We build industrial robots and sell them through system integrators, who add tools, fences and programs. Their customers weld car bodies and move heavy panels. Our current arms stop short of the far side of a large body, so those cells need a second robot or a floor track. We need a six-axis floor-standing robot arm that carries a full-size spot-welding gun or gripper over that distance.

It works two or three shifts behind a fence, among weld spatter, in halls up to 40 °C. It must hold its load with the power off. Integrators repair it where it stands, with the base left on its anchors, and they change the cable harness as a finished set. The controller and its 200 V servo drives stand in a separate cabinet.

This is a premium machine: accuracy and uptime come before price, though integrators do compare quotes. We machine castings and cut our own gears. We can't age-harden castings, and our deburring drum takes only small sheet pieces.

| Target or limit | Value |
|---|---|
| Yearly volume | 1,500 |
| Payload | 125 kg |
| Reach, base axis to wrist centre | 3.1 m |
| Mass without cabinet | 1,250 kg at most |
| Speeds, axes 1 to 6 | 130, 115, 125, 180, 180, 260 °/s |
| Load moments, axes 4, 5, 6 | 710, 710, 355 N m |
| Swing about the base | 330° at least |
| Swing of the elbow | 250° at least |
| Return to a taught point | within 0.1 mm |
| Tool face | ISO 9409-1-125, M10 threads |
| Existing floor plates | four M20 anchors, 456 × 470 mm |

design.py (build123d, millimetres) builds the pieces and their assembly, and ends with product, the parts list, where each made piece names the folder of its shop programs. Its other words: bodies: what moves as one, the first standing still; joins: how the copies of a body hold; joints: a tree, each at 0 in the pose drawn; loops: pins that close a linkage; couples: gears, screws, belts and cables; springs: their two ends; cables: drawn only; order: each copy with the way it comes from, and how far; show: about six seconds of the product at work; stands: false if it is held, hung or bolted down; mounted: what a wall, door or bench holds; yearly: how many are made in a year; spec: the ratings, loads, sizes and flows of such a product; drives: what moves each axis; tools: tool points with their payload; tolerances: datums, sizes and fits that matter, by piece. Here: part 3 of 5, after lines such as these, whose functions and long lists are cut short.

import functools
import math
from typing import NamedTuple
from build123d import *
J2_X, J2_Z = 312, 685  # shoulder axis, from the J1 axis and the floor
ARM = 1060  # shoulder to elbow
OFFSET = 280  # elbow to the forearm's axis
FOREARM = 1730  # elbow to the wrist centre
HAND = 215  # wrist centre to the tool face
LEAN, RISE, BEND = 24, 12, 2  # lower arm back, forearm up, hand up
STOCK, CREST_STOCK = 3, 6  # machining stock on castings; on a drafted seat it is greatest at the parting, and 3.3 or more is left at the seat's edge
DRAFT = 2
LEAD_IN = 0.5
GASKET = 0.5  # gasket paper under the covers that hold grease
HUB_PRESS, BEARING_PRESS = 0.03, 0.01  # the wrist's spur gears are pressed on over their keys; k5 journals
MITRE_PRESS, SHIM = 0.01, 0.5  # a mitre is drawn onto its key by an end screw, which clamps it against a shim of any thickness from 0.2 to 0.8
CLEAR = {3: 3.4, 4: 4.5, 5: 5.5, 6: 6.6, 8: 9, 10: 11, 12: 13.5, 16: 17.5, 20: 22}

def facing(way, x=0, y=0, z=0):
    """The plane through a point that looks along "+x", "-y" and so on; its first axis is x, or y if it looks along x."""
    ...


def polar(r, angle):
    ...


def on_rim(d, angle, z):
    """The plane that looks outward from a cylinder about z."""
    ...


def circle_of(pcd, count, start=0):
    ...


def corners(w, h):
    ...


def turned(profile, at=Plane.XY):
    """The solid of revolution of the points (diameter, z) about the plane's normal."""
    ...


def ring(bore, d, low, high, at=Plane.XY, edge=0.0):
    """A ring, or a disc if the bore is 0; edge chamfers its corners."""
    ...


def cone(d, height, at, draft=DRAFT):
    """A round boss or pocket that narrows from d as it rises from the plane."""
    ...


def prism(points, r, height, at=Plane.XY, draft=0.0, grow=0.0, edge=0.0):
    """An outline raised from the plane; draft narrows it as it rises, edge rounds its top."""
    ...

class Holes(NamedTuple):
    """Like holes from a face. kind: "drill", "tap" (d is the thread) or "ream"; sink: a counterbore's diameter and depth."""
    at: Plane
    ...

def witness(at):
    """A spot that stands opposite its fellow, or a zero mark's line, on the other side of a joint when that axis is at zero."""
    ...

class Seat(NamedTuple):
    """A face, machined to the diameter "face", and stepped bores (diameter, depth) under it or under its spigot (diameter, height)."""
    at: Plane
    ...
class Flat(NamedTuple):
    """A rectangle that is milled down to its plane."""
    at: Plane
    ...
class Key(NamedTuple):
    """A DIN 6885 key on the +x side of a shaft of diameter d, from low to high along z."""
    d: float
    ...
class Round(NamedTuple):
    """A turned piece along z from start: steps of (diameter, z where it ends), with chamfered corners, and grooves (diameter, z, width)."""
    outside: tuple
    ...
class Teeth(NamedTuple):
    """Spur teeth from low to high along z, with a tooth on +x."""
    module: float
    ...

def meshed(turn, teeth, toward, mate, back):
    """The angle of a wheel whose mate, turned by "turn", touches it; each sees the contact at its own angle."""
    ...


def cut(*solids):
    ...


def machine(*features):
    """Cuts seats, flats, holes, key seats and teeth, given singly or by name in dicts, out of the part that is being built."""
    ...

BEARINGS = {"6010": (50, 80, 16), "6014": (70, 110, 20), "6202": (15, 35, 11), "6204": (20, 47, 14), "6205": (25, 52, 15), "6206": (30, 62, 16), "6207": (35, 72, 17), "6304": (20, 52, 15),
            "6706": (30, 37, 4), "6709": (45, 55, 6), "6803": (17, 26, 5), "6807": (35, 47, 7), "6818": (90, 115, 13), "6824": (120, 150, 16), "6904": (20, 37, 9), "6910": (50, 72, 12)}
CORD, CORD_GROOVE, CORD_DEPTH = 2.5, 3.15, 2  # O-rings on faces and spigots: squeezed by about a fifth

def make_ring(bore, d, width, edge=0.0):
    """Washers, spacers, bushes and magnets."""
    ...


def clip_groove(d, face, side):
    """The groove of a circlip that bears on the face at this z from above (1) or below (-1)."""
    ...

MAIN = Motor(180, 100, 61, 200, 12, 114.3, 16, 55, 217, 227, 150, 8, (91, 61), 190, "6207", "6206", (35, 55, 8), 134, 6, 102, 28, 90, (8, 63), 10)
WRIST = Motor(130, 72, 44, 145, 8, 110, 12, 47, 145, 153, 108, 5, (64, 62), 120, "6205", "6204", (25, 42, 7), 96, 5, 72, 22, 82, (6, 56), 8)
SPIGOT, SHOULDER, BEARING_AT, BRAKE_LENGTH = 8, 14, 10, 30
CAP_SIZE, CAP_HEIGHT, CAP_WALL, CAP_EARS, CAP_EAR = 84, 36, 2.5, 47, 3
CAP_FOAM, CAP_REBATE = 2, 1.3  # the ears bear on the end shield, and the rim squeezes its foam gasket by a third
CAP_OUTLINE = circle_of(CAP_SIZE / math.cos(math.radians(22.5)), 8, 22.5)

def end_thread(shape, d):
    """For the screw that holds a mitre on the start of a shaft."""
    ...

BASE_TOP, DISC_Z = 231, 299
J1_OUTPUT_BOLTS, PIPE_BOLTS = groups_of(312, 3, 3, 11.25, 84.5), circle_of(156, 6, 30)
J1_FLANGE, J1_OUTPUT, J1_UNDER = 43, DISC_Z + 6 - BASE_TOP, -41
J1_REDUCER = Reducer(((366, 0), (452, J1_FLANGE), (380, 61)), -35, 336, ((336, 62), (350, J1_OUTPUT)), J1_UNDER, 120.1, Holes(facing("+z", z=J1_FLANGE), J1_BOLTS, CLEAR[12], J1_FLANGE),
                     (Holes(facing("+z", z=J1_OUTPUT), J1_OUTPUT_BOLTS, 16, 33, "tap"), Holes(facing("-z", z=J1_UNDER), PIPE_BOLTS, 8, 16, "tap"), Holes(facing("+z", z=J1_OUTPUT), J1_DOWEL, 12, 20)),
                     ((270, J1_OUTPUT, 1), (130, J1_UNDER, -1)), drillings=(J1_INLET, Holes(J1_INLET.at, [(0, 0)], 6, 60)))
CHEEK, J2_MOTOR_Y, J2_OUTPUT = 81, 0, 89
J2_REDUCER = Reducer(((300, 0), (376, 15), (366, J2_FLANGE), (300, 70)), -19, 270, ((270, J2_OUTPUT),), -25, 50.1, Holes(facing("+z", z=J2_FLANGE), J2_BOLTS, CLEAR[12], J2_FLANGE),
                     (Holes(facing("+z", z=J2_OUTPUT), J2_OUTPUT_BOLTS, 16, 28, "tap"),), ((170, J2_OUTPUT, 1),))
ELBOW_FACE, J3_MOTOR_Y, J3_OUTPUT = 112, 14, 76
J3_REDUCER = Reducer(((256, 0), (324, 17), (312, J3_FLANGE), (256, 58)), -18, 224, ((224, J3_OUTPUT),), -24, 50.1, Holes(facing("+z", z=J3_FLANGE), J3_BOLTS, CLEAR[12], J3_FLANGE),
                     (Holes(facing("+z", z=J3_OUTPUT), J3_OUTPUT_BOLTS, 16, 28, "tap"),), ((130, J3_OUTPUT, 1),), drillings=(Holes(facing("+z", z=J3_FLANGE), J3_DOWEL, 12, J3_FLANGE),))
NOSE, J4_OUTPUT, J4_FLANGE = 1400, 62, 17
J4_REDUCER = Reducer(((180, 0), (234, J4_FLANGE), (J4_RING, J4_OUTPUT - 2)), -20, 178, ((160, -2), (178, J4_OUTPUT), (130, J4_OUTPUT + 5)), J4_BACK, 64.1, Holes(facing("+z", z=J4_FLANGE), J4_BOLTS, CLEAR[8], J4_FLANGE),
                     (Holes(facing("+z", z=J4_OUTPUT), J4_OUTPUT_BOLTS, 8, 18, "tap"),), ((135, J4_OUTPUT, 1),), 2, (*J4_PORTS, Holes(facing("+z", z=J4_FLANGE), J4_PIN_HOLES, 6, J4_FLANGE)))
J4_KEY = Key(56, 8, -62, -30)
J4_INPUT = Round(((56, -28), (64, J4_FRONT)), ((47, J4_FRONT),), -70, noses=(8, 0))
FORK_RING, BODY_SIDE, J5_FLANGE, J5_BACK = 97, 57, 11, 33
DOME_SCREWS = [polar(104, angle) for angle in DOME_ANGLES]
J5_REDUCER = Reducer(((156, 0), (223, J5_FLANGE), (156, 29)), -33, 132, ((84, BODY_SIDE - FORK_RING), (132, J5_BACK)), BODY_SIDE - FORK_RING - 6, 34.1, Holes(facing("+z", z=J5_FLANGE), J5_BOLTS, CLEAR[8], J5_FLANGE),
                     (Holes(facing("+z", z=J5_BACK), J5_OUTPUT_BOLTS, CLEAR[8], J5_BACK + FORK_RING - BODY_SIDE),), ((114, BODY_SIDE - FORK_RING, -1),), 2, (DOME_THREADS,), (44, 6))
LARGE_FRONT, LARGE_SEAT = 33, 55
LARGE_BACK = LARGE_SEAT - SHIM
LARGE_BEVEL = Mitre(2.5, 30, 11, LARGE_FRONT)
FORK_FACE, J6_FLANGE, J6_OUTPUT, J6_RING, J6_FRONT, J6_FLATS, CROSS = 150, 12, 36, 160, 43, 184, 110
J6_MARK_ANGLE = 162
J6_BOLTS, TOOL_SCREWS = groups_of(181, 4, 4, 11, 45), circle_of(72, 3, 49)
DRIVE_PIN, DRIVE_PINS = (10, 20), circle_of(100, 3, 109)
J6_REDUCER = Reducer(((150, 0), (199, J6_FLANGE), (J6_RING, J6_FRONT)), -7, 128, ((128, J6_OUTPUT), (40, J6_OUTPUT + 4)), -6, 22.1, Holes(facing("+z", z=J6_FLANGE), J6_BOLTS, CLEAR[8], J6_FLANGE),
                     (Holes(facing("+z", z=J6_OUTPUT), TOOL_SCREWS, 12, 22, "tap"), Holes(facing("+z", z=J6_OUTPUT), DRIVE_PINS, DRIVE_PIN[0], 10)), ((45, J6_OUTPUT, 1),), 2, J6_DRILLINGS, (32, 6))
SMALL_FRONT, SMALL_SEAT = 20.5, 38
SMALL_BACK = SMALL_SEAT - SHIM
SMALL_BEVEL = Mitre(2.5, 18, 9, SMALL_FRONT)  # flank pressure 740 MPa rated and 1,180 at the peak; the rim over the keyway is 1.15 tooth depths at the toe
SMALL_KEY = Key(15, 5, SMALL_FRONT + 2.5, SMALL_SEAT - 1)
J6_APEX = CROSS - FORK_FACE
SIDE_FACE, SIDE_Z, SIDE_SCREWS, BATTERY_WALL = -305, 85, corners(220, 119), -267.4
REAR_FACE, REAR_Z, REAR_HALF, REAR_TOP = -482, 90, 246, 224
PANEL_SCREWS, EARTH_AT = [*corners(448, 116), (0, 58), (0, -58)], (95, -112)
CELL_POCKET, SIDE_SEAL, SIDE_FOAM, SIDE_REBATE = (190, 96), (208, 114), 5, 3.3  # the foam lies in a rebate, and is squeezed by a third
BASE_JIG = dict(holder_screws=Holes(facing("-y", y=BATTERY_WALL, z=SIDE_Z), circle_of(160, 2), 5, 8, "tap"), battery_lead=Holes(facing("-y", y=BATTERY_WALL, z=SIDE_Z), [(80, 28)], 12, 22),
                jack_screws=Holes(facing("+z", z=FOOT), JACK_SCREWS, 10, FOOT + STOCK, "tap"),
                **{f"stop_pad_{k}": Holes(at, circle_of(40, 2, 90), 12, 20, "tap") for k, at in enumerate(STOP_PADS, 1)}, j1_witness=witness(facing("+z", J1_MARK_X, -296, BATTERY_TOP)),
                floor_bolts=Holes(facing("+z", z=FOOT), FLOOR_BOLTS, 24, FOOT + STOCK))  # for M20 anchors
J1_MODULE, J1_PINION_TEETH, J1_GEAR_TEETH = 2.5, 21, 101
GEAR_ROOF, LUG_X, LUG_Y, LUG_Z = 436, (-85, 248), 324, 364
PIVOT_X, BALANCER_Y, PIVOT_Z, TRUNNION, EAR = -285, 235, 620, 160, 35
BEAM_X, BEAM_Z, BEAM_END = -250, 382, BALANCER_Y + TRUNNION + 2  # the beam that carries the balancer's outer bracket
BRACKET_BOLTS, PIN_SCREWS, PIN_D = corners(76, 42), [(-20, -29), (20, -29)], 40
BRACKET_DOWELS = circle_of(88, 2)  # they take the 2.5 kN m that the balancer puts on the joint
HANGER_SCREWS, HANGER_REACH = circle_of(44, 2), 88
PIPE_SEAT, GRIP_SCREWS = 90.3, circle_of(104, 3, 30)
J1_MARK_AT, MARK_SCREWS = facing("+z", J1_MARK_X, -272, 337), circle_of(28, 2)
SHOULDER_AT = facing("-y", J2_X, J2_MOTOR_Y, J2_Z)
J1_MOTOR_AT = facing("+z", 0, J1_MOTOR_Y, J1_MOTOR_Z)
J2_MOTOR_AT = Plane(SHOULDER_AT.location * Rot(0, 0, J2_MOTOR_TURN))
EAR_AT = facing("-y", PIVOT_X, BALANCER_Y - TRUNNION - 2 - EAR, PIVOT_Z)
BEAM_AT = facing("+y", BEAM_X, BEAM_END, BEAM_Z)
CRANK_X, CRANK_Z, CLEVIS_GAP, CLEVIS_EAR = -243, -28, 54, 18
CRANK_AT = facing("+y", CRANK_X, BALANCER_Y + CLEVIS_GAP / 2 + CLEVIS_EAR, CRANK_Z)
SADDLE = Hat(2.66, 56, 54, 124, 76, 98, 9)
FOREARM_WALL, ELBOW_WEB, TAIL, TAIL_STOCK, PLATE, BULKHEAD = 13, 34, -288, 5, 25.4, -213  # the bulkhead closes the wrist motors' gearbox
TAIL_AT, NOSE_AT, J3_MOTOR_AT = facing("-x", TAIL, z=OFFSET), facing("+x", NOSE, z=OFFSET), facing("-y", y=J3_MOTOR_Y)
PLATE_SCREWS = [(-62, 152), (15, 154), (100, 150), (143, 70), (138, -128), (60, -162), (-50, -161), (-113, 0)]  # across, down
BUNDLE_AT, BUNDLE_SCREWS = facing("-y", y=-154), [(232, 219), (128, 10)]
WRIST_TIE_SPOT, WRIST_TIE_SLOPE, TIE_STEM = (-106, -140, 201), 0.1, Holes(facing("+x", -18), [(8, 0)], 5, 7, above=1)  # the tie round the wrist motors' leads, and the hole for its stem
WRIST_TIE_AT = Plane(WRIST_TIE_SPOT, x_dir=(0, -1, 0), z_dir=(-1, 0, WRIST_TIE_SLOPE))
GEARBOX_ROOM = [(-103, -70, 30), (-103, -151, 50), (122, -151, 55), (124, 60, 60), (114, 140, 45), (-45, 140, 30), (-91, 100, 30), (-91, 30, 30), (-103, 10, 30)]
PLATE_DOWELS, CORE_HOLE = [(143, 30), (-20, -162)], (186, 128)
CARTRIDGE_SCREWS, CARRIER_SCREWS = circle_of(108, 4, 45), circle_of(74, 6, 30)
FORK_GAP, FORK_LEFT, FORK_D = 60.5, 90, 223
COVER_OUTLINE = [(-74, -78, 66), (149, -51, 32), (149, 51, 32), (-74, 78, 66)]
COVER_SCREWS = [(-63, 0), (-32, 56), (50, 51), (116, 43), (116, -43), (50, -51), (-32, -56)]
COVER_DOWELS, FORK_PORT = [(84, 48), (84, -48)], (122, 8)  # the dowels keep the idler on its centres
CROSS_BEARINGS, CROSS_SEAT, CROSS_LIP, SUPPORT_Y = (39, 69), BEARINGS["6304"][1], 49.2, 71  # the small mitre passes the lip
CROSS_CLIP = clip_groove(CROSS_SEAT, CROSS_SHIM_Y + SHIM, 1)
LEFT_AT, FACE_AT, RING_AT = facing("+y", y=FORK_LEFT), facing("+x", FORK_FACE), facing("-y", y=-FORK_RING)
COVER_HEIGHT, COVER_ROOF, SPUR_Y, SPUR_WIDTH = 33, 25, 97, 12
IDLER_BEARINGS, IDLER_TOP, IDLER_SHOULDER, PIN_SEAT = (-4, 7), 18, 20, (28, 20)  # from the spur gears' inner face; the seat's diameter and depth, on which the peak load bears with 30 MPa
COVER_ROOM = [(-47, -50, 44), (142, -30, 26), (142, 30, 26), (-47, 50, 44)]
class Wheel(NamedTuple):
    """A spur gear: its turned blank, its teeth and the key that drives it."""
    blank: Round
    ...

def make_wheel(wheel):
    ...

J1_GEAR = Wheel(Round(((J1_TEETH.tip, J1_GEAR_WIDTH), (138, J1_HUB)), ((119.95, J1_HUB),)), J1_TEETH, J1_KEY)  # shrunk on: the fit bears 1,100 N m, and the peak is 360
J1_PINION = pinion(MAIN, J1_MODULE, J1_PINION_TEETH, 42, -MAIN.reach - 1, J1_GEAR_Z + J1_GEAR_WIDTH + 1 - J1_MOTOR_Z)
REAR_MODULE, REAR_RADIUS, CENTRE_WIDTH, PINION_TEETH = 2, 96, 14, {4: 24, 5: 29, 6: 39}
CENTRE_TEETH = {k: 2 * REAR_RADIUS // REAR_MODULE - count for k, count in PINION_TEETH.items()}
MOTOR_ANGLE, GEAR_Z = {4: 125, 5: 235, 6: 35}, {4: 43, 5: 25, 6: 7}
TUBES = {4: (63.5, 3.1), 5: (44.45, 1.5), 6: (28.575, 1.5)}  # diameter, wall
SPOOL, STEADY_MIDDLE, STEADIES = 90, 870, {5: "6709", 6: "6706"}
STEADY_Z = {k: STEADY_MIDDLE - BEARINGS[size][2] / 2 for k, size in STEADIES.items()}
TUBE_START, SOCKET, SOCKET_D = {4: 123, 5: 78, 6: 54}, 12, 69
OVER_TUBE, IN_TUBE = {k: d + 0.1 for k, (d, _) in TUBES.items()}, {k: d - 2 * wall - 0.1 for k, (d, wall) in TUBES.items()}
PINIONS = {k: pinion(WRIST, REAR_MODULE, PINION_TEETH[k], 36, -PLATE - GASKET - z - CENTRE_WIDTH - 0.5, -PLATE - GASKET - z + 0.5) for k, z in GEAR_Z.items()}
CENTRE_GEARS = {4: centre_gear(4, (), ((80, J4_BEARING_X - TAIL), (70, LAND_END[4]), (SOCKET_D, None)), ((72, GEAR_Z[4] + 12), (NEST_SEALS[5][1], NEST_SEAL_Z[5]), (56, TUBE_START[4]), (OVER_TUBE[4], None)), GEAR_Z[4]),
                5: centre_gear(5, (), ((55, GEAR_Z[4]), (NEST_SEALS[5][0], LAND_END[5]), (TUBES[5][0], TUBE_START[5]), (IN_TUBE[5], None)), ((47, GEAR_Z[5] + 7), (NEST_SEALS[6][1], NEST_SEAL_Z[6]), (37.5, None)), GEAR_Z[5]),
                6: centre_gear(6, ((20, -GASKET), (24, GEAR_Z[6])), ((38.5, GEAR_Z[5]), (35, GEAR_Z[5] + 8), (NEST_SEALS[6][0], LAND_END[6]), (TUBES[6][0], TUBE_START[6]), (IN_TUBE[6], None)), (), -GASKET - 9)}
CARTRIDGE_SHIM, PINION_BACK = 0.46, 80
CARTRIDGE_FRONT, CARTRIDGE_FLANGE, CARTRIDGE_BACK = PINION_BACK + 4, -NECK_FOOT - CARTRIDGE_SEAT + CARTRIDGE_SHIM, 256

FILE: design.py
LOCK_NUT, LOCK_PITCH = (50, 70, 13), 1.5  # KMK 10, which locks itself on the thread: thread, outside, width
LOCK_END = CARTRIDGE_BACK + LOCK_NUT[2] + 1
J5_TAIL, J6_TAIL = 310, 355  # the inner shaft finds its coupling first, and then the outer
SPLINES = {5: Teeth(1, 34, LOCK_END + 18, J5_TAIL), 6: Teeth(0.8, 19, J5_TAIL + 14, J6_TAIL)}
PINION_KEY = Key(40, 12, PINION_BACK - 21, PINION_BACK - 1)
# Two lip seals and an O-ring keep the wrist's grease out of the forearm
CARTRIDGE_SEAL, CARTRIDGE_SEAL_Z, NOSE_SEAL, NOSE_SEAL_Z = (50, 75, 10), CARTRIDGE_FRONT + 27, (19, 30, 7), SMALL_SEAT + 19
CARTRIDGE_RING, CARTRIDGE_RING_Z, CARTRIDGE_BORE = (92, CORD), 228, 73.025
CARTRIDGE = Round(((88, 212), (95.97, CARTRIDGE_FLANGE), (121, CARTRIDGE_BACK)), ((80, CARTRIDGE_FRONT + 16), (CARTRIDGE_SEAL[1], CARTRIDGE_SEAL_Z), (CARTRIDGE_BORE, CARTRIDGE_BACK - 16), (80, CARTRIDGE_BACK)),
                  CARTRIDGE_FRONT, ((CARTRIDGE_RING[0], CARTRIDGE_RING_Z, CORD_GROOVE),))
CARTRIDGE_HOLES = Holes(facing("+z", z=CARTRIDGE_BACK), CARTRIDGE_SCREWS, CLEAR[5], CARTRIDGE_BACK - CARTRIDGE_FLANGE)
NOSE_SEAT = SMALL_SEAT + BEARINGS["6202"][2]
NOSE_LAND = (18.9, NOSE_SEAL_Z + 2)  # ground out of the bar, within the seal's 19 h11: diameter, z where it ends
J5_PINION_SHAFT = Round(((PINION_KEY.d + 0.02, PINION_BACK), (58, CARTRIDGE_FRONT), (50, LOCK_END), (SPLINES[5].tip, J5_TAIL)), ((35.02, NOSE_SEAT), (NOSE_SEAL[1], NOSE_SEAL_Z), (21, J5_TAIL - 5), (26, J5_TAIL)),
                        SMALL_SEAT, ((47.6, CARTRIDGE_BACK - 2, 4), (31, LOCK_END, SPLINES[5].low - LOCK_END)), noses=(0, 6))
J6_PINION_SHAFT = Round(((15, NOSE_SEAT), NOSE_LAND, (19.05, J5_TAIL - 5), (17, J5_TAIL + 3), (SPLINES[6].tip, J6_TAIL)), (), SMALL_FRONT + 1, (clip_groove(17, J5_TAIL, 1), (13, J5_TAIL + 3, SPLINES[6].low - J5_TAIL - 3)), noses=(0, 6))
LARGE_PINION = Round(((60, PINION_BACK),), ((PINION_KEY.d, PINION_BACK),), SMALL_SEAT)
LARGE_GEAR = Round(((40, LARGE_BACK),), ((25 - MITRE_PRESS, LARGE_BACK),), LARGE_FRONT)
SMALL_GEAR = Round(((28, SMALL_BACK),), ((15 - MITRE_PRESS, SMALL_BACK),), SMALL_FRONT)
SHIMS = {"Small shim": (15, 21, SHIM), "Large shim": (25, 35, SHIM), "Cross shim": (42, CROSS_SEAT - 0.1, SHIM), "Tail shim": (30, 36.9, 1)}  # the last two take up end play
MITRE_WASHERS = {"Small": (5.5, 20, 2), "Large": (9, 32, 3)}
LARGE_KEY = Key(25, 8, LARGE_FRONT, LARGE_BACK)

# Couplings at the front of the drive shafts: outside diameter, length, and where the shaft's tube ends on the forearm
SOFT_NECK = 16  # between the weld and the hardened spline
COUPLINGS = {4: (SOCKET_D, 42, NOSE + J4_INPUT.start - 2), **{k: (TUBES[k][0], SOFT_NECK + hub, FOREARM - tail - 2 - SOFT_NECK) for k, hub, tail in ((5, 32, J5_TAIL), (6, 42, J6_TAIL))}}
COUPLING_Z = {k: x - TAIL for k, (*_, x) in COUPLINGS.items()}
TUBE_LENGTH = {k: (COUPLING_Z[k] - TUBE_START[k] - SPOOL) / 2 for k in TUBES}
SPOOL_Z = {k: TUBE_START[k] + TUBE_LENGTH[k] for k in TUBES}
JOURNAL_Z = {k: STEADY_Z[k] - SPOOL_Z[k] for k in STEADIES}
SPOOLS = {4: Round(((SOCKET_D, SPOOL + SOCKET),), ((OVER_TUBE[4], 0), (55.03, SPOOL), (OVER_TUBE[4], SPOOL + SOCKET)), -SOCKET, funnel=5),
          5: Round(((48.5, JOURNAL_Z[5]), (45 + BEARING_PRESS, JOURNAL_Z[5] + 8), (TUBES[5][0], SPOOL), (IN_TUBE[5], SPOOL + SOCKET)), ((OVER_TUBE[5], 0), (37.03, SPOOL + SOCKET)), -SOCKET, funnel=8),
          6: Round(((IN_TUBE[6], 0), (TUBES[6][0], JOURNAL_Z[6] - 6), (32, JOURNAL_Z[6]), (30 + BEARING_PRESS, JOURNAL_Z[6] + 6), (TUBES[6][0], SPOOL), (IN_TUBE[6], SPOOL + SOCKET)), ((16, SPOOL + SOCKET),), -SOCKET)}

# The J6 train across the fork: z runs to the left from the middle of the wrist
SPUR_TEETH, SPUR_HUB = Teeth(2.5, 22, 0, SPUR_WIDTH), 6
SPUR_KEY = Key(18, 6, SPUR_Y - SPUR_HUB + 1, SPUR_Y + SPUR_WIDTH - 1)
SPUR = Wheel(Round(((32, 0), (SPUR_TEETH.tip, SPUR_WIDTH)), ((18 - HUB_PRESS, SPUR_WIDTH),), -SPUR_HUB), SPUR_TEETH, SPUR_KEY)
# Both tooth forces add on the idler: 0.8 kN rated and 2.1 kN at the peak, on two bearings that bear 7.5 kN at rest
IDLER = Wheel(Round(((44, 0), (SPUR_TEETH.tip, SPUR_WIDTH), (44, IDLER_TOP)), ((31, IDLER_BEARINGS[0]), (34.98, IDLER_TOP)), -SPUR_HUB), SPUR_TEETH)
IDLER_PIN = Round(((15, IDLER_TOP), (19, IDLER_SHOULDER), (PIN_SEAT[0] + HUB_PRESS, IDLER_SHOULDER + PIN_SEAT[1])), (), FORK_LEFT + 0.5 - SPUR_Y, (clip_groove(15, IDLER_BEARINGS[0], -1),))
CROSS_SHAFT = Round(((15, SMALL_SEAT), (20, CROSS_BEARINGS[0] + BEARINGS["6304"][2]), (26, CROSS_BEARINGS[1]), (20, SPUR_Y - SPUR_HUB), (18, SPUR_Y + SPUR_WIDTH + 3)), (), SMALL_FRONT + 1, (clip_groove(18, SPUR_Y + SPUR_WIDTH, 1),))
CARRIER = Round(((59.98, BODY_SIDE + GASKET), (90.02, SUPPORT_Y + 13), (96, FORK_LEFT - 0.5)), ((CROSS_LIP, CROSS_BEARINGS[0]), (CROSS_SEAT, FORK_LEFT - 0.5)), CROSS_BEARINGS[0] - 2, bore_grooves=(CROSS_CLIP,))
CARRIER_HOLES = Holes(facing("+z", z=FORK_LEFT - 0.5), CARRIER_SCREWS, CLEAR[6], FORK_LEFT - 0.5 - BODY_SIDE - GASKET, sink=(11, 16.5))

# Tool flange to ISO 9409-1-125-6-M10: 160 outside, 80 recess, 10 dowel; with four more threads and a second dowel hole
FLANGE_D, FLANGE_T, FLANGE_RIM, RECESS, FLANGE_FLAT = 160, HAND - FORK_FACE - J6_OUTPUT, 20, 8, 77
FLANGE_HUB, RECESS_FLOOR = FLANGE_T - FLANGE_RIM, FLANGE_T - RECESS  # its hub reaches into the reducer's case, so that the screw heads lie under the recess's floor
FLANGE_FACE, TOOL_CIRCLE = facing("+z", z=FLANGE_T), circle_of(125, 12)
FLANGE = Round(((126, FLANGE_HUB), (FLANGE_D, FLANGE_T)), ((40.03, 5), (22, RECESS_FLOOR), (80, FLANGE_T)))
FLANGE_HOLES = dict(tool_threads=Holes(FLANGE_FACE, [p for k, p in enumerate(TOOL_CIRCLE) if k % 6 != 3], 10, 12, "tap"), dowel_holes=Holes(FLANGE_FACE, TOOL_CIRCLE[3::6], 10, 10, "ream"),
                    screws=Holes(FLANGE_FACE, TOOL_SCREWS, CLEAR[12], FLANGE_T, sink=(19, RECESS + 12.5)), pin_holes=Holes(FLANGE_FACE, [polar(70, 165), polar(50, -15)], 6, 8),
                    rim_flat=Flat(facing("+z", 0, -FLANGE_FLAT - 12, FLANGE_HUB - 0.5), 70, 24, FLANGE_RIM + 1))
FLANGE_JIG = dict(flat_threads=Holes(facing("-y", y=-FLANGE_FLAT, z=FLANGE_T - FLANGE_RIM / 2), circle_of(24, 2), 5, 7, "tap"), j6_witness=witness(on_rim(FLANGE_D, J6_MARK_ANGLE, FLANGE_T - 5)))
FLANGE_PIN = Holes(facing("-z"), [(u, -v) for u, v in DRIVE_PINS], DRIVE_PIN[0], 11, "ream")

# The cable pipe through J1
# It is pressed to its shoulder into a turned flange, whose pilot centres it in the reducer's output. Its top runs true within 0.14, has 0.15 of play in the turret, and finds its bore by a taper
PIPE_Z, PIPE_FLANGE, PIPE_PILOT, PIPE_FOOT_D, PIPE_SEAL_Z = BASE_TOP + J1_UNDER, 12, 12, 86, 424
PIPE_BORE, PIPE_MOUTH, EDGE_RING_T, PIPE_SEAL = 76.2, 80, 5, (PIPE_SEAT - 2 * CORD_DEPTH, CORD)
# At its top a ring squeezes a stack of grommets onto a seat, by an eighth of their thickness; their holes are 8% smaller than the leads
GROMMETS, GROMMET, GROMMET_SQUEEZED, GRIP_BORE, GRIP_SEAT, LEAD_GRIP = 3, 8, 7, 66, 3.04, 0.92
GRIP_Z = GEAR_ROOF - GROMMETS * GROMMET_SQUEEZED - GRIP_SEAT
PIPE = Round(((PIPE_FOOT_D + 0.06, PIPE_PILOT), (90, GEAR_ROOF - PIPE_Z)), ((PIPE_MOUTH, EDGE_RING_T - PIPE_FLANGE), (PIPE_BORE, GRIP_Z - PIPE_Z), (PIPE_MOUTH, GEAR_ROOF - PIPE_Z)), -PIPE_FLANGE,
             ((PIPE_SEAL[0], PIPE_SEAL_Z - PIPE_Z, CORD_GROOVE),), noses=(0, 6))
PIPE_FOOT_RING = Round(((184, 0), (J1_REDUCER.bore - 0.05, PIPE_PILOT)), ((PIPE_FOOT_D, PIPE_PILOT),), -PIPE_FLANGE)
# What runs through it: diameter, x, y
PIPE_LEADS = {"J1 power": (15, -17, -16), "J1 brake": (5, -3, -3), "J1 encoder": (7, -24, 2), "J2 power": (15, 3, -20), "J2 brake": (5, 20, -20), "J2 encoder": (7, -13, 13), "power trunk": (24, 18, 0), "signal trunk": (13, 3, 21)}
PIPE_HOLES = Holes(facing("-z", z=-PIPE_FLANGE), PIPE_BOLTS, CLEAR[8], PIPE_FLANGE)


def make_turned(shape, *features):
    with BuildPart() as part:
        add(shape.solid())
        machine(*features)
    return part.part


def make_bevel(mitre, shape, key):
    """A bought mitre gear: dish, teeth, hub, bore and keyway."""
    cones = mitre._replace(front=shape.start).blank()
    with BuildPart() as part:
        add(turned([*cones, (shape.outside[0][0], cones[-1][1]), *shape.chain(1)[2:], *shape.chain(-1)[::-1]]))
        machine(mitre)
        cut(key.keyway(0, shape.outside[-1][1]))
    return part.part


def coupling_round(k):
    """The outermost takes its tube in a socket; the inner two must pass through the bearings, go into their tubes, and have their welds dressed flush."""
    d, length, _ = COUPLINGS[k]
    if k in SPLINES:
        return Round(((IN_TUBE[k], 0), (d, length)), ((SPLINES[k].hub_bore, length),), -SOCKET)
    return Round(((d, length),), ((OVER_TUBE[k], 0), (J4_KEY.d + 0.03, length)), -SOCKET)


def make_coupling(k):
    length = COUPLINGS[k][1]
    with BuildPart() as part:
        add(coupling_round(k).solid())
        if k in SPLINES:
            with BuildSketch(Plane.XY.offset(-SOCKET)):
                Polygon(*SPLINES[k].hub_outline(), align=None)
            extrude(amount=SOCKET + length, mode=Mode.SUBTRACT)
        else:
            cut(J4_KEY.keyway(-SOCKET, length))
    return part.part


def make_drive_shaft(k):
    d, wall = TUBES[k]
    with BuildPart() as part:
        with BuildSketch():
            Circle(d / 2)
            Circle(d / 2 - wall, mode=Mode.SUBTRACT)
        extrude(amount=TUBE_LENGTH[k])
    return part.part


def make_j1_gear():
    return make_wheel(J1_GEAR)


def make_j1_pinion():
    return make_wheel(J1_PINION)


def make_j4_pinion():
    return make_wheel(PINIONS[4])


def make_j4_gear():
    return make_wheel(CENTRE_GEARS[4])


def make_j4_drive_shaft():
    return make_drive_shaft(4)


def make_j4_spool():
    return make_turned(SPOOLS[4])


def make_j4_coupling():
    return make_coupling(4)


def make_j5_pinion():
    return make_wheel(PINIONS[5])


def make_j5_gear():
    return make_wheel(CENTRE_GEARS[5])


def make_j5_drive_shaft():
    return make_drive_shaft(5)


def make_j5_spool():
    return make_turned(SPOOLS[5])


def make_j5_coupling():
    return make_coupling(5)


def make_j6_pinion():
    return make_wheel(PINIONS[6])


def make_j6_gear():
    return make_wheel(CENTRE_GEARS[6])


def make_j6_drive_shaft():
    return make_drive_shaft(6)


def make_j6_spool():
    return make_turned(SPOOLS[6])


def make_j6_coupling():
    return make_coupling(6)


def make_spur_gear():
    return make_wheel(SPUR)


def make_idler():
    return make_wheel(IDLER)


def make_idler_pin():
    return make_turned(IDLER_PIN)


def make_cartridge():
    return make_turned(CARTRIDGE, CARTRIDGE_HOLES)


def make_j5_pinion_shaft():
    return make_turned(J5_PINION_SHAFT, PINION_KEY, SPLINES[5])


def make_j6_pinion_shaft():
    return make_turned(J6_PINION_SHAFT, SMALL_KEY, SPLINES[6], end_thread(J6_PINION_SHAFT, 5))


def make_lock_nut():
    with BuildPart() as part:
        add(ring(*LOCK_NUT[:2], 0, LOCK_NUT[2], edge=LEAD_IN))
        with PolarLocations(LOCK_NUT[1] / 2, 4):
            Box(5, 6, 3 * LOCK_NUT[2], mode=Mode.SUBTRACT)
    return part.part


def make_large_pinion():
    return make_bevel(LARGE_BEVEL, LARGE_PINION, PINION_KEY)


def make_large_bevel():
    return make_bevel(LARGE_BEVEL, LARGE_GEAR, LARGE_KEY)


def make_small_bevel():
    return make_bevel(SMALL_BEVEL, SMALL_GEAR, SMALL_KEY)


def make_cross_shaft():
    return make_turned(CROSS_SHAFT, SMALL_KEY, SPUR_KEY, end_thread(CROSS_SHAFT, 5))


def make_carrier():
    return make_turned(CARRIER, CARRIER_HOLES)


def make_tool_flange():
    return make_turned(FLANGE, FLANGE_HOLES, FLANGE_PIN, FLANGE_JIG)


def make_cable_pipe():
    return make_turned(PIPE)


def make_pipe_flange():
    return make_turned(PIPE_FOOT_RING, PIPE_HOLES)


# ---------------------------------------------------------------- plate for the wrist motors: z runs back from the forearm's tail
PLATE_OUTLINE = [(-124, -174), (156, -174), (156, 164), (-124, 164)]
PLATE_CORNER, PLATE_BACK, PLATE_PORTS = 58, facing("+z", z=PLATE), [(70, 96), (60, -138)]
MOTOR_SEAT = {k: facing("+z", *polar(REAR_RADIUS, -angle), PLATE) for k, angle in MOTOR_ANGLE.items()}
PLATE_OUTER = dict(**{f"j{k}_motor_seat": Seat(at, WRIST.spigot + 2, ((WRIST.spigot, SPIGOT + 1), (PINIONS[k].teeth.tip + 8, PLATE + 0.5)), above=0.5) for k, at in MOTOR_SEAT.items()},
                   **{f"j{k}_motor_screws": WRIST.bolts(at, 18, "tap") for k, at in MOTOR_SEAT.items()},
                   screws=Holes(PLATE_BACK, PLATE_SCREWS, CLEAR[8], PLATE), grease_ports=Holes(PLATE_BACK, PLATE_PORTS, 12, 19, "tap"))
PLATE_INNER = dict(bearing_seat=Seat(facing("-z"), 39, ((37, 9 + SHIMS["Tail shim"][2]),), above=0.5), dowels=Holes(facing("-z"), [(u, -v) for u, v in PLATE_DOWELS], 8, 10, "ream"),
                   grease_ways=Holes(facing("-z"), [(u, -v) for u, v in PLATE_PORTS], 8, 8))


def make_motor_plate():
    with BuildPart() as part:
        add(prism(PLATE_OUTLINE, PLATE_CORNER, PLATE))
        machine(PLATE_OUTER, PLATE_INNER)
    return part.part


# ---------------------------------------------------------------- spring balancer: origin on its trunnions, x toward the crank
CRANK = Vector(J2_X, BALANCER_Y, J2_Z) + Vector(CRANK_X, 0, CRANK_Z).rotate(Axis.Y, -LEAN)
BALANCER_LINE = CRANK - Vector(PIVOT_X, BALANCER_Y, PIVOT_Z)
CAN_D, CAN_BORE, CAN_RIM, CAN_REAR, SPRING_SEAT, CAN_NOSE = 270, 252, 282, -345, 178, 266
ROD_D, ROD_THREAD, ROD_LENGTH, ROD_END, EYE_REACH, EYE_WIDTH, SPRING_PLATE = 44.45, 33, 600, 39, 75, 50, 22
BUSH_D, TRUNNION_BUSH, GUIDE_BUSH, BUSH_PRESS = 50, 25, (44.5, 54, 50.8), 0.06
BUSH_BORE = 0.06  # their bores are sold this much over size (E7); pressing takes 0.045 of it, which leaves 0.055 on the pins and 0.065 on the rod
GUIDE_SUNK, GUIDE_CLIP = 5, clip_groove(54, -5, 1)
ROD_X = BALANCER_LINE.length - EYE_REACH - ROD_LENGTH
# Three nested springs: wire, outside diameter, active coils, free length, and the step that each end stands on.
# They pull 9 kN with the arm upright and 21 kN at 76 degrees forward, which leaves J2 at most 4.2 of the 8.5 kN m of arm and payload, and 4.7 with the wrist's full 710 N m.
# Ground, shot-peened, preset, coated and greased, they work up to 690 MPa, with a safety of 1.35 against fatigue over the whole stroke.
SPRING_STEP, SPRING_HANDS = 9, {"Outer": "right", "Middle": "left", "Inner": "right"}
SPRINGS = {"Outer": (20, 246, 7.5, 730, 0), "Middle": (18, 196, 9, 645, 0), "Inner": (14, 150, 11.5, 610, SPRING_STEP)}
SPRING_LENGTH, SPRING_PILOTS = SPRING_SEAT - ROD_X, (156, 118)
CAP_SCREWS, CAP_FLANGE = circle_of(267, 8, 22.5), 12
CAN_ENDS = (dict(rim=Seat(facing("-x", CAN_REAR), CAN_RIM + 8, above=CREST_STOCK), cap_screws=Holes(facing("-x", CAN_REAR), CAP_SCREWS, 6, 15, "tap")),
            dict(guide_seat=Seat(facing("+x", CAN_NOSE), 96, ((GUIDE_BUSH[1], GUIDE_BUSH[2] + GUIDE_SUNK),), CREST_STOCK, groove=GUIDE_CLIP)))
CAN_VENTS = Holes(facing("+x", SPRING_SEAT + 44), circle_of(116, 4, 45), 9, 66)
CAN_SIDES = [dict(bush_seat=Seat(facing(way, y=y), 86, ((BUSH_D, TRUNNION_BUSH),), CREST_STOCK)) for way, y in (("-y", -TRUNNION), ("+y", TRUNNION))]
CAP_FACE = dict(rim=Seat(facing("-z"), CAN_RIM + 8))
CAP_HOLES = dict(screws=Holes(facing("+z", z=CAP_FLANGE), CAP_SCREWS, CLEAR[6], CAP_FLANGE + 1, sink=(12, 1), above=1))
ROD = Round(((ROD_THREAD, 0), (ROD_D, ROD_LENGTH), (ROD_THREAD, ROD_LENGTH + ROD_END)), (), -SPRING_PLATE - 32, ((30, 1 - SPRING_PLATE, 5), (30, ROD_LENGTH, 5)))
PLATE_ROUND = Round(((246, 0), (SPRING_PILOTS[0], SPRING_STEP), (SPRING_PILOTS[1], 2 * SPRING_STEP)), ((ROD_THREAD + 0.1, 0), (48, 2 * SPRING_STEP)), -SPRING_PLATE)
EYE_FACES = [dict(face=Seat(facing(way, z=z), 100, steps)) for way, z, steps in (("+z", EYE_WIDTH / 2, ((BUSH_D, EYE_WIDTH + STOCK + 1),)), ("-z", -EYE_WIDTH / 2, ()))]
EYE_END = dict(end=Seat(facing("-x", -EYE_REACH), 62, above=CREST_STOCK), rod_thread=Holes(facing("-x", -EYE_REACH), [(0, 0)], ROD_THREAD, ROD_END + 3, "tap"))
BRACKET_PIVOT = facing("+z", PIVOT_X - BEAM_X, BEAM_Z - PIVOT_Z, EAR)
BRACKET_OUTLINE = [(-104, -290, 46), (22, -290, 46), (65, -40, 60), (65, 46, 14), (-65, 46, 14), (-65, -40, 60)]
BRACKET_INNER = dict(face=Flat(facing("-z", -20, -124), 190, 360), dowels=Holes(facing("-z"), BRACKET_DOWELS, 12.03, 21, "ream"))  # a slip fit: the dowels stay in the turret
BRACKET_OUTER = dict(face=Flat(facing("+z", -20, -124, EAR), 190, 360), pivot_seat=Seat(BRACKET_PIVOT, PIN_D + 2, ((PIN_D, EAR + 1),), above=0.5), pin_screws=Holes(BRACKET_PIVOT, PIN_SCREWS, 6, 12, "tap"),
                     bolts=Holes(facing("+z", z=EAR), BRACKET_BOLTS, CLEAR[16], EAR))
KEEPER, PIN_GROOVE = 4.76, 32
TRUNNION_PIN, CRANK_PIN = (Round(((PIN_D - 0.04, 10),), (), -length, ((PIN_GROOVE, 0, 5),)) for length in (EAR + TRUNNION_BUSH, 2 * CLEVIS_EAR + CLEVIS_GAP - 2))


@functools.cache
def can_outside():
    rear, r = CAN_REAR - STOCK, CAN_D / 2
    with BuildPart() as part:
        with BuildSketch():
            with BuildLine():
                Polyline((SPRING_SEAT - 14, r), (rear + 38, r), (rear + 28, CAN_RIM / 2), (rear, CAN_RIM / 2), (rear, 0), (CAN_NOSE + STOCK, 0), (CAN_NOSE + STOCK, 40), (SPRING_SEAT + 52, 44))
                RadiusArc((SPRING_SEAT + 52, 44), (SPRING_SEAT + 24, 72), 32)
                Line((SPRING_SEAT + 24, 72), (SPRING_SEAT + 17, r - 26))
                RadiusArc((SPRING_SEAT + 17, r - 26), (SPRING_SEAT - 14, r), -31)
            make_face()
        revolve(axis=Axis.X)
        add([cone(80, 45, facing(way, y=y), 3) for way, y in (("-y", 45 - STOCK - TRUNNION), ("+y", TRUNNION + STOCK - 45))])
    return part.part


def can_core():
    pilots = [corner for k, d in enumerate(SPRING_PILOTS) for corner in ((d, SPRING_SEAT - k * SPRING_STEP), (d - 3, SPRING_SEAT - (k + 1) * SPRING_STEP))]
    return turned([(0, CAN_REAR - 60), (CAN_BORE, CAN_REAR - 60), (CAN_BORE, SPRING_SEAT - 2), (CAN_BORE - 4, SPRING_SEAT), *pilots, (49, pilots[-1][1]), (49, CAN_NOSE + 50), (0, CAN_NOSE + 50)], facing("+x"))


def make_balancer_can():
    with BuildPart() as part:
        add(can_outside())
        cut(can_core())
        machine(*CAN_ENDS, *CAN_SIDES, CAN_VENTS)
    return part.part


def can_cap_outside():
    with BuildPart() as part:
        with BuildSketch(Plane.XZ):
            with BuildLine():
                Polyline((62, 54), (0, 54), (0, -STOCK), (CAN_RIM / 2, -STOCK), (CAN_RIM / 2 - 0.5, CAP_FLANGE), (124, CAP_FLANGE))
                RadiusArc((124, CAP_FLANGE), (62, 54), -76)
            make_face()
        revolve(axis=Axis.Z)
    return part.part


def can_cap_core():
    return turned([(0, -STOCK), (238, -STOCK), (232, 8), (190, 34), (118, 47), (0, 47)])


def make_balancer_cap():
    with BuildPart() as part:
        add(can_cap_outside())
        cut(can_cap_core())
        machine(CAP_FACE, CAP_HOLES)
    return part.part


def eye_casting():
    half = EYE_WIDTH / 2 + STOCK
    with BuildPart() as part:
        add(turned([(42, -half), (80, -half), (82, 0), (80, half), (42, half), (40, 0)]))
        add(ring(0, EYE_WIDTH - 1, 30, EYE_REACH + STOCK, facing("-x")))
    return part.part


def make_rod_eye():
    with BuildPart() as part:
        add(eye_casting())
        machine(*EYE_FACES, EYE_END)
    return part.part


def bracket_casting():
    return prism(BRACKET_OUTLINE, 14, EAR + 2 * STOCK, Plane.XY.offset(-STOCK), DRAFT)


def make_balancer_bracket():
    with BuildPart() as part:
        add(bracket_casting())
        machine(BRACKET_INNER, BRACKET_OUTER)
    return part.part


def make_balancer_rod():
    return make_turned(ROD)


def make_bush(bore, d, length):
    return make_ring(bore + BUSH_BORE, d + BUSH_PRESS, length, LEAD_IN)


def make_spring_plate():
    return make_turned(PLATE_ROUND)


def make_spring(wire, d, coils, free, step):
    return make_ring(d - 2 * wire, d, SPRING_LENGTH - 2 * step)  # the room that its coils take


def make_outer_spring():
    return make_spring(*SPRINGS["Outer"])


def make_middle_spring():
    return make_spring(*SPRINGS["Middle"])


def make_inner_spring():
    return make_spring(*SPRINGS["Inner"])


def make_trunnion_pin():
    return make_turned(TRUNNION_PIN)


def make_crank_pin():
    return make_turned(CRANK_PIN)


def make_nut(d, across, height):
    with BuildPart() as part:
        with BuildSketch():
            RegularPolygon(across / 2, 6, major_radius=False)
            Circle(d / 2, mode=Mode.SUBTRACT)
        extrude(amount=height)
    return part.part


# ---------------------------------------------------------------- sheet metal
class Blank(NamedTuple):
    """A flat piece: an outline with its corner radius, round holes (x, y, d), windows (x, y, w, h) and a gasket's opening (x, y, r)."""
    t: float
    points: list
    r: float
    holes: list = ()
    windows: list = ()
    opening: list = ()

    def cutouts(self):
        holes = [ring(0, d, -1, self.t + 1, facing("+z", x, y)) for x, y, d in self.holes]
        windows = [prism(corners(w, h), 1.5, self.t + 2, facing("+z", x, y, -1)) for x, y, w, h in self.windows]
        return holes + windows + ([prism(self.opening, 0, self.t + 2, facing("+z", z=-1))] if self.opening else [])


def disc(t, d, holes):
    return Blank(t, corners(d, d), d / 2, holes)


def make_blank(blank):
    with BuildPart() as part:
        add(prism(blank.points, blank.r, blank.t))
        if blank.cutouts():
            cut(*blank.cutouts())
    return part.part


SHEET, SLEEVE_D, GLAND_THREAD = 3.04, 46, 50
drilled = lambda points, d: [(x, y, d) for x, y in points]
SIDE_PLATE = Blank(SHEET, corners(250, 150), 8, drilled(SIDE_SCREWS, CLEAR[8]))
HANGER_SLOT, HANGER_END = 28, -HANGER_REACH - 38


def keyhole():
    """From the hanger's lower edge up the slot that lets the leads in, round the gland's hole, and down again."""
    r = (GLAND_THREAD + 0.5) / 2
    mouth = math.degrees(math.asin(HANGER_SLOT / 2 / r))
    step = (360 - 2 * mouth) / 4
    rim = [(*polar(r, 270 - mouth), 0), *((*polar(r / math.cos(math.radians(step / 2)), 270 - mouth - (k + 0.5) * step), r) for k in range(4)), (*polar(r, mouth - 90), 0)]
    return [(-HANGER_SLOT / 2, HANGER_END, 2), *((x, y - HANGER_REACH, radius) for x, y, radius in rim), (HANGER_SLOT / 2, HANGER_END, 2)]


HANGER = Blank(4.76, [(-38, HANGER_END, 20), *keyhole(), (38, HANGER_END, 20), (38, 14), (-38, 14)], 8, drilled(HANGER_SCREWS, CLEAR[8]))
BUNDLE_BRACKET = Blank(SHEET, [(197, 232), (100, 175), (94, 44), (126, -14), (191, 70), (260, 39), (274, 72), (202, 104), (209, 185), (252, 200), (248, 234)], 6, drilled(BUNDLE_SCREWS, CLEAR[8]))
KEEPER_PLATE = Blank(KEEPER, [(-30, -38), (30, -38), (30, -PIN_GROOVE / 2 - 0.3, 3), (-30, -PIN_GROOVE / 2 - 0.3, 3)], 8, drilled(PIN_SCREWS, CLEAR[6]))  # an axle holder after DIN 15058
GRIP_RING, GROMMET_SEAT = disc(KEEPER, 119, drilled(GRIP_SCREWS, CLEAR[6]) + [(0, 0, GRIP_BORE)]), disc(GRIP_SEAT, PIPE_MOUTH - 0.4, [(0, 0, GRIP_BORE)])
FLANGE_SHIM = disc(CARTRIDGE_SHIM, 121, drilled(CARTRIDGE_SCREWS, CLEAR[5]) + [(0, 0, 96.4)])

ZERO_MARK, MARK_LINE = Blank(0.91, corners(40, 12), 5, drilled(MARK_SCREWS, CLEAR[3])), 0.3
CONNECTORS, CONNECTOR_SCREWS = (95, -95), corners(130, 32)  # two size 24B rectangular connectors, power and signal
CLINCH_NUTS, CLINCH_HOLE = [(x + u, v) for x in CONNECTORS for u, v in CONNECTOR_SCREWS], 5.4
PANEL_SPAN, PANEL_HEIGHT, PANEL_LIP = 486, 150, 34
PANEL = Blank(SHEET, corners(PANEL_SPAN, PANEL_HEIGHT), 0, drilled(PANEL_SCREWS, CLEAR[8]) + drilled(CLINCH_NUTS, CLINCH_HOLE), [(x, 0, 112, 35) for x in CONNECTORS])
# The bracket in the base that the leads are tied to: its foot is welded to the panel, and its tongue lies under the bundle
BUNDLE_R, TONGUE_WIDTH, TONGUE_REACH, TONGUE_END, TONGUE_FOOT, BASE_TIES = 32, 40, 170, 20, 50, (-10, 10)

# Gaskets and grommets
PLATE_GASKET = Blank(GASKET, PLATE_OUTLINE, PLATE_CORNER, drilled(PLATE_SCREWS + PLATE_DOWELS, CLEAR[8]), opening=GEARBOX_ROOM)
COVER_GASKET = Blank(GASKET, COVER_OUTLINE, 30, drilled(COVER_SCREWS, CLEAR[6]) + drilled(COVER_DOWELS, CLEAR[8]), opening=COVER_ROOM)
DOME_GASKET = disc(GASKET, FORK_D, drilled(DOME_SCREWS, CLEAR[5]) + [(0, 0, 195)])
CARRIER_GASKET = disc(GASKET, 90, drilled(CARRIER_SCREWS, CLEAR[6]) + [(0, 0, 60.2)])
CAP_GASKET = Blank(CAP_FOAM, CAP_OUTLINE, 8, [(0, 0, CAP_SIZE - 12)])
SIDE_GASKET = Blank(SIDE_FOAM, corners(*(size - 1 for size in SIDE_SEAL)), 10, opening=[(*corner, 12) for corner in corners(*CELL_POCKET)])
PIPE_GROMMET = disc(GROMMET, PIPE_MOUTH + 1.5, [(x, y, round(LEAD_GRIP * d, 1)) for d, x, y in PIPE_LEADS.values()])  # it grips the leads on the turret's side; the slits that let them in are left out
EDGE_RING = disc(EDGE_RING_T, PIPE_MOUTH - 0.1, [(0, 0, 69.5)])


def make_plate_gasket():
    return make_blank(PLATE_GASKET)


def make_cover_gasket():
    return make_blank(COVER_GASKET)


def make_dome_gasket():
    return make_blank(DOME_GASKET)


def make_carrier_gasket():
    return make_blank(CARRIER_GASKET)


def make_cap_gasket():
    return make_blank(CAP_GASKET)


def make_side_gasket():
    return make_blank(SIDE_GASKET)


def make_pipe_grommet():
    return make_blank(PIPE_GROMMET)


def make_edge_ring():
    return make_blank(EDGE_RING)


def make_side_plate():
    return make_blank(SIDE_PLATE)


def make_sleeve_hanger():
    return make_blank(HANGER)


def make_bundle_bracket():
    return make_blank(BUNDLE_BRACKET)


def make_keeper_plate():
    return make_blank(KEEPER_PLATE)


def make_grip_ring():
    return make_blank(GRIP_RING)


def make_grommet_seat():
    return make_blank(GROMMET_SEAT)


def make_cartridge_shim():
    return make_blank(FLANGE_SHIM)


def make_zero_mark():
    with BuildPart() as part:
        add(make_blank(ZERO_MARK))
        with Locations((0, 0, ZERO_MARK.t)):
            Box(MARK_LINE, 10, 2 * MARK_LINE, mode=Mode.SUBTRACT)
    return part.part


def make_connector_panel():
    t, a = SHEET, PANEL_SPAN / 2
    half = [(a, 0, 2 * t), (a, PANEL_LIP, 0), (a - t, PANEL_LIP, 0), (a - t, t, t)]
    with BuildPart() as part:
        add(prism([*half, *((-x, z, r) for x, z, r in half[::-1])], 0, PANEL_HEIGHT, facing("-y", y=PANEL_HEIGHT / 2)))
        cut(*PANEL.cutouts())
    return part.part


def make_tie_bracket():
    t, back = SHEET, -TONGUE_REACH
    side = [(back, 0, 2 * t), (TONGUE_END, 0, 0), (TONGUE_END, t, 0), (back + t, t, t), (back + t, TONGUE_FOOT, 0), (back, TONGUE_FOOT, 0)]
    with BuildPart() as part:
        add(prism(side, 0, TONGUE_WIDTH, facing("-y", y=TONGUE_WIDTH / 2)))
    return part.part


def make_sleeve_saddle():
    with BuildPart() as part:
        add(SADDLE.solid())
        machine(SADDLE.holes)
    return part.part


# ---------------------------------------------------------------- harness fittings
LINER_COLLAR, LINER_LIP, LINER_MOUTH, LINER_GRIP = 36, 0.5, 36, 2  # under the saddle its bore is 2 to 3 smaller than the sleeve


def liner_bore():
    top = SADDLE.length + LINER_LIP + 0.5
    return turned([(0, -LINER_COLLAR - 1), (SLEEVE_D + 1, -LINER_COLLAR - 1), (SLEEVE_D - LINER_GRIP, 0), (SLEEVE_D - LINER_GRIP - 1, top), (0, top)])


def make_sleeve_liner():
    """A rubber block round the sleeve, along z, squeezed by the saddle; its collar hangs below. It is open toward the arm, so that the saddle is pushed onto the finished sleeve"""
    w, h = SADDLE.inside, SADDLE.height
    collar = [(-w / 2 - 3, -h / 2), (w / 2 + 3, -h / 2), (w / 2 + 3, h / 2 + 7), (-w / 2 - 3, h / 2 + 7)]
    with BuildPart() as part:
        add(prism(corners(w, h + 0.6), 5, SADDLE.length + 2 * LINER_LIP, Plane.XY.offset(-LINER_LIP), 0.5, grow=0.3))
        add(prism(collar, 7, LINER_COLLAR, Plane.XY.rotated((0, 180, 0)).offset(LINER_LIP), 1, edge=4))
        cut(liner_bore())
        cut(prism(corners(LINER_MOUTH, 4 * SADDLE.length), 1, h / 2, facing("-y", y=-SLEEVE_D / 4), -2))
    return part.part


GLAND_HEX, GLAND_BORE, ELBOW_R, ELBOW_ANGLE, GLAND_COLLAR = 9, 42, 50, 45, 30
ELBOW_END = Pos(-ELBOW_R, 0, GLAND_HEX) * Rot(0, -ELBOW_ANGLE, 0) * Pos(ELBOW_R, 0, 0)


def make_gland():
    """An elbow toward -x. It and its nut are in halves, which close round the finished harness; their seams are left out"""
    with BuildPart() as part:
        with BuildSketch():
            RegularPolygon(29, 6, major_radius=False)
            Circle(GLAND_BORE / 2, mode=Mode.SUBTRACT)
        extrude(amount=GLAND_HEX)
        add(ring(GLAND_BORE, GLAND_THREAD, -14, 0))
        with BuildSketch(Plane.XY.offset(GLAND_HEX)):
            Circle(26)
            Circle(GLAND_BORE / 2, mode=Mode.SUBTRACT)
        revolve(axis=Axis((-ELBOW_R, 0, GLAND_HEX), (0, -1, 0)), revolution_arc=ELBOW_ANGLE)
        add(turned([(GLAND_BORE, 0), (58, 0), (58, GLAND_COLLAR - 6), (52, GLAND_COLLAR), (SLEEVE_D + 0.2, GLAND_COLLAR), (SLEEVE_D + 0.2, 4), (GLAND_BORE, 4)], Plane(ELBOW_END)))
    return part.part


def make_connector():
    with BuildPart() as part:
        add([prism(corners(140, 43), 4, 4), prism(corners(120, 43), 4, 28), prism(corners(104, 34), 2, 28, Plane.XY.offset(-28))])
        cut(prism(corners(106, 35), 2, 12, Plane.XY.offset(16)))
        machine(Holes(facing("+z", z=4), CONNECTOR_SCREWS, CLEAR[4], 4))
    return part.part


def make_clinch_nut():
    with BuildPart() as part:
        add(turned([(4, -0.9), (CLINCH_HOLE, -0.9), (CLINCH_HOLE, 0), (7.9, 0), (7.9, 2), (4, 2)]))
    return part.part


LUG_BARREL = (0, 17, 2.75)  # where the wire goes in


def make_earth_lug():
    with BuildPart() as part:
        add(prism([(-6, -6, 6), (6, -6, 6), (6, 10), (-6, 10)], 3, 1))
        add(ring(0, 2 * LUG_BARREL[2] - 0.4, 0, 9, facing("-y", *LUG_BARREL)))
        cut(ring(0, 6.4, -1, 2))
    return part.part


TIE_SPOT, TIE_SLOPE, TIE_WIDTH = (256, -140, 60), 0.45, 7.6


def make_tie(loop, head):
    with BuildPart() as part:
        add(prism(loop, 1, TIE_WIDTH, grow=1.5))
        add(prism(corners(9, 6), 1, TIE_WIDTH, facing("+z", *head)))
        cut(prism(loop, 1, TIE_WIDTH))
    return part.part


def make_cable_tie():
    """Round the bundle, which runs along z, and the bracket's tongue on its +x side."""
    out = TIE_SPOT[1] - BUNDLE_AT.origin.Y + SHEET
    return make_tie([(-16, -19.5, 9), (out, -19.5, 1), (out, 19.5, 1), (-16, 19.5, 9)], (6, 23))


def make_wrist_lead_tie():
    """Round the nine leads of the wrist motors; its barbed stem, drawn plain, is pushed into the forearm"""
    stem = Plane(Pos(0, 0, TIE_WIDTH / 2) * TIE_STEM.planes()[0].location)
    with BuildPart() as part:
        add(make_tie([(-14, -4, 6), (14, -4, 6), (14, 19, 11), (-14, 19, 11)], (0, 22.5)))
        add([prism(corners(10, TIE_WIDTH), 1, 3.5, stem.offset(0.1)), ring(0, TIE_STEM.d + 0.1, 1 - TIE_STEM.depth, 1, stem)])
    return part.part


def make_base_tie():
    """Round the bundle in the base and the tongue under it, whose underside is at y = 0."""
    half = [(TONGUE_WIDTH / 2, 0, 0.1), (BUNDLE_R, 16, 20), (BUNDLE_R, SHEET + 2 * BUNDLE_R, BUNDLE_R - 1)]
    return make_tie([*half, *((-x, y, r) for x, y, r in half[::-1])], (0, SHEET + 2 * BUNDLE_R + 3.5))


CELL_D, CELL_LENGTH, CELL_X, CELL_Z = 34.2, 61.5, (-54, -18, 18, 54), 20.1  # IEC R20; the side plate keeps them in


def make_battery_holder():
    with BuildPart() as part:
        add([prism(corners(176, 20), 6, 3), prism(corners(148, 70), 3, CELL_Z)])
        cut(*(ring(0, CELL_D, -CELL_LENGTH / 2, CELL_LENGTH / 2, facing("+y", x, 0, CELL_Z)) for x in CELL_X))
        machine(Holes(facing("+z", z=3), BASE_JIG["holder_screws"].points, CLEAR[5], 3))
    return part.part


# ---------------------------------------------------------------- where everything sits
def on(place, plane=Plane.XY, z=0, turn=0):
    return place * plane.location * Pos(0, 0, z) * Rot(0, 0, turn)


BASE = Rot(0, 0, -90)  # and the turret, with J1 at zero
LOWER = BASE * Pos(J2_X, 0, J2_Z) * Rot(0, -LEAN, 0)
UPPER = LOWER * Pos(0, 0, ARM) * Rot(0, LEAN - RISE, 0)
NECK = UPPER * Pos(FOREARM, 0, OFFSET)
FORK = NECK * Rot(0, -BEND, 0)
CAN = BASE * Pos(PIVOT_X, BALANCER_Y, PIVOT_Z) * Rot(0, -math.degrees(math.atan2(BALANCER_LINE.Z, BALANCER_LINE.X)), 0)

TAIL_PLATE, GEARBOX, NECK_AXIS = on(UPPER, TAIL_AT, GASKET), on(UPPER, facing("+x", TAIL, z=OFFSET)), on(NECK, facing("-x"))
CASE = {1: BASE * Pos(0, 0, BASE_TOP), 2: on(BASE, facing("+y", J2_X, CHEEK, J2_Z)), 3: on(UPPER, facing("+y", y=ELBOW_FACE)), 4: on(UPPER, NOSE_AT), 5: on(FORK, RING_AT), 6: on(FORK, FACE_AT)}
OUTPUT = {**CASE, 2: on(LOWER, facing("+y", y=CHEEK)), 3: on(LOWER, facing("+y", y=ELBOW_FACE, z=ARM)), 5: on(NECK, RING_AT)}
REDUCERS = dict(enumerate((J1_REDUCER, J2_REDUCER, J3_REDUCER, J4_REDUCER, J5_REDUCER, J6_REDUCER), 1))
MOTOR = {1: on(BASE, J1_MOTOR_AT, turn=-90), 2: on(BASE, J2_MOTOR_AT), 3: on(UPPER, J3_MOTOR_AT), **{k: on(TAIL_PLATE, MOTOR_SEAT[k], turn=turn) for k, turn in ((4, -90), (5, -90), (6, 180))}}
ROTOR = {1: on(BASE, J1_MOTOR_AT, turn=meshed(0, J1_GEAR_TEETH, -90, J1_PINION_TEETH, 90)), 2: on(BASE, SHOULDER_AT), 3: MOTOR[3],
         **{k: on(TAIL_PLATE, MOTOR_SEAT[k], turn=meshed(0, CENTRE_TEETH[k], -angle, PINION_TEETH[k], 180 - angle)) for k, angle in MOTOR_ANGLE.items()}}
FRAME = {k: MAIN if k < 4 else WRIST for k in MOTOR}
BIG, SMALL = (1, 2, 3), (4, 5, 6)

# Each wheel of the wrist is turned into mesh with the one before it
J5_TURN = meshed(0, LARGE_BEVEL.count, 180, LARGE_BEVEL.count, 180 - BEND)
FIRST_TURN = meshed(0, SMALL_BEVEL.count, 0, SMALL_BEVEL.count, 180 + BEND)
IDLER_TURN = meshed(FIRST_TURN, SPUR_TEETH.count, 0, SPUR_TEETH.count, 180)
SECOND_TURN = meshed(IDLER_TURN, SPUR_TEETH.count, 0, SPUR_TEETH.count, 180)
J6_TURN = meshed(SECOND_TURN, SMALL_BEVEL.count, 0, SMALL_BEVEL.count, 0)
INPUT = {**CASE, 5: on(CASE[5], turn=J5_TURN), 6: on(CASE[6], turn=J6_TURN)}
CROSS_SHAFTS = [on(FORK, facing("+y"), turn=FIRST_TURN), on(FORK, facing("+y", CROSS), turn=SECOND_TURN)]
IDLER_AXIS, LEFT_AXIS = on(FORK, facing("+y", CROSS / 2), SPUR_Y), on(NECK, facing("+y"))
SMALL_BEVELS = [NECK_AXIS, *CROSS_SHAFTS, on(INPUT[6], z=J6_APEX)]
LARGE_AXIS, DOME, COVER, TOOL = on(INPUT[5], z=-FORK_RING), on(CASE[5], z=J5_FLANGE + GASKET), on(FORK, LEFT_AT, GASKET), on(CASE[6], z=J6_OUTPUT)
MITRE_ENDS = {"Small": [on(at, facing("-z", z=SMALL_FRONT)) for at in SMALL_BEVELS], "Large": [on(LARGE_AXIS, facing("-z", z=LARGE_FRONT))]}

BRACKET, CAN_CAP, ROD_AXIS = on(BASE, BEAM_AT), on(CAN, facing("-x", CAN_REAR)), on(CAN, facing("+x", ROD_X))
EYE = on(CAN, facing("+y", BALANCER_LINE.length))
PINS = [on(BASE, EAR_AT), on(BRACKET, BRACKET_PIVOT), on(LOWER, CRANK_AT)]
PIPE_AXIS, PIPE_FOOT, PIPE_TOP = BASE * Pos(0, 0, PIPE_Z), on(BASE, facing("-z", z=PIPE_Z)), BASE * Pos(0, 0, GEAR_ROOF)
SIDE, REAR, HOLDER = on(BASE, facing("-y", y=SIDE_FACE, z=SIDE_Z)), on(BASE, facing("-x", REAR_FACE, z=REAR_Z)), on(BASE, facing("-y", y=BATTERY_WALL, z=SIDE_Z))
SOCKETS, EARTH = [REAR * Pos(x, 0, SHEET) for x in CONNECTORS], REAR * Pos(*EARTH_AT, 0)
TIE = on(UPPER, Plane(TIE_SPOT, x_dir=(0, -1, 0), z_dir=(-1, 0, TIE_SLOPE)), -TIE_WIDTH / 2)
WRIST_TIE = on(UPPER, WRIST_TIE_AT, -TIE_WIDTH / 2)
TONGUE = BASE * Pos(REAR_FACE + TONGUE_REACH, 0, REAR_Z - BUNDLE_R - SHEET)
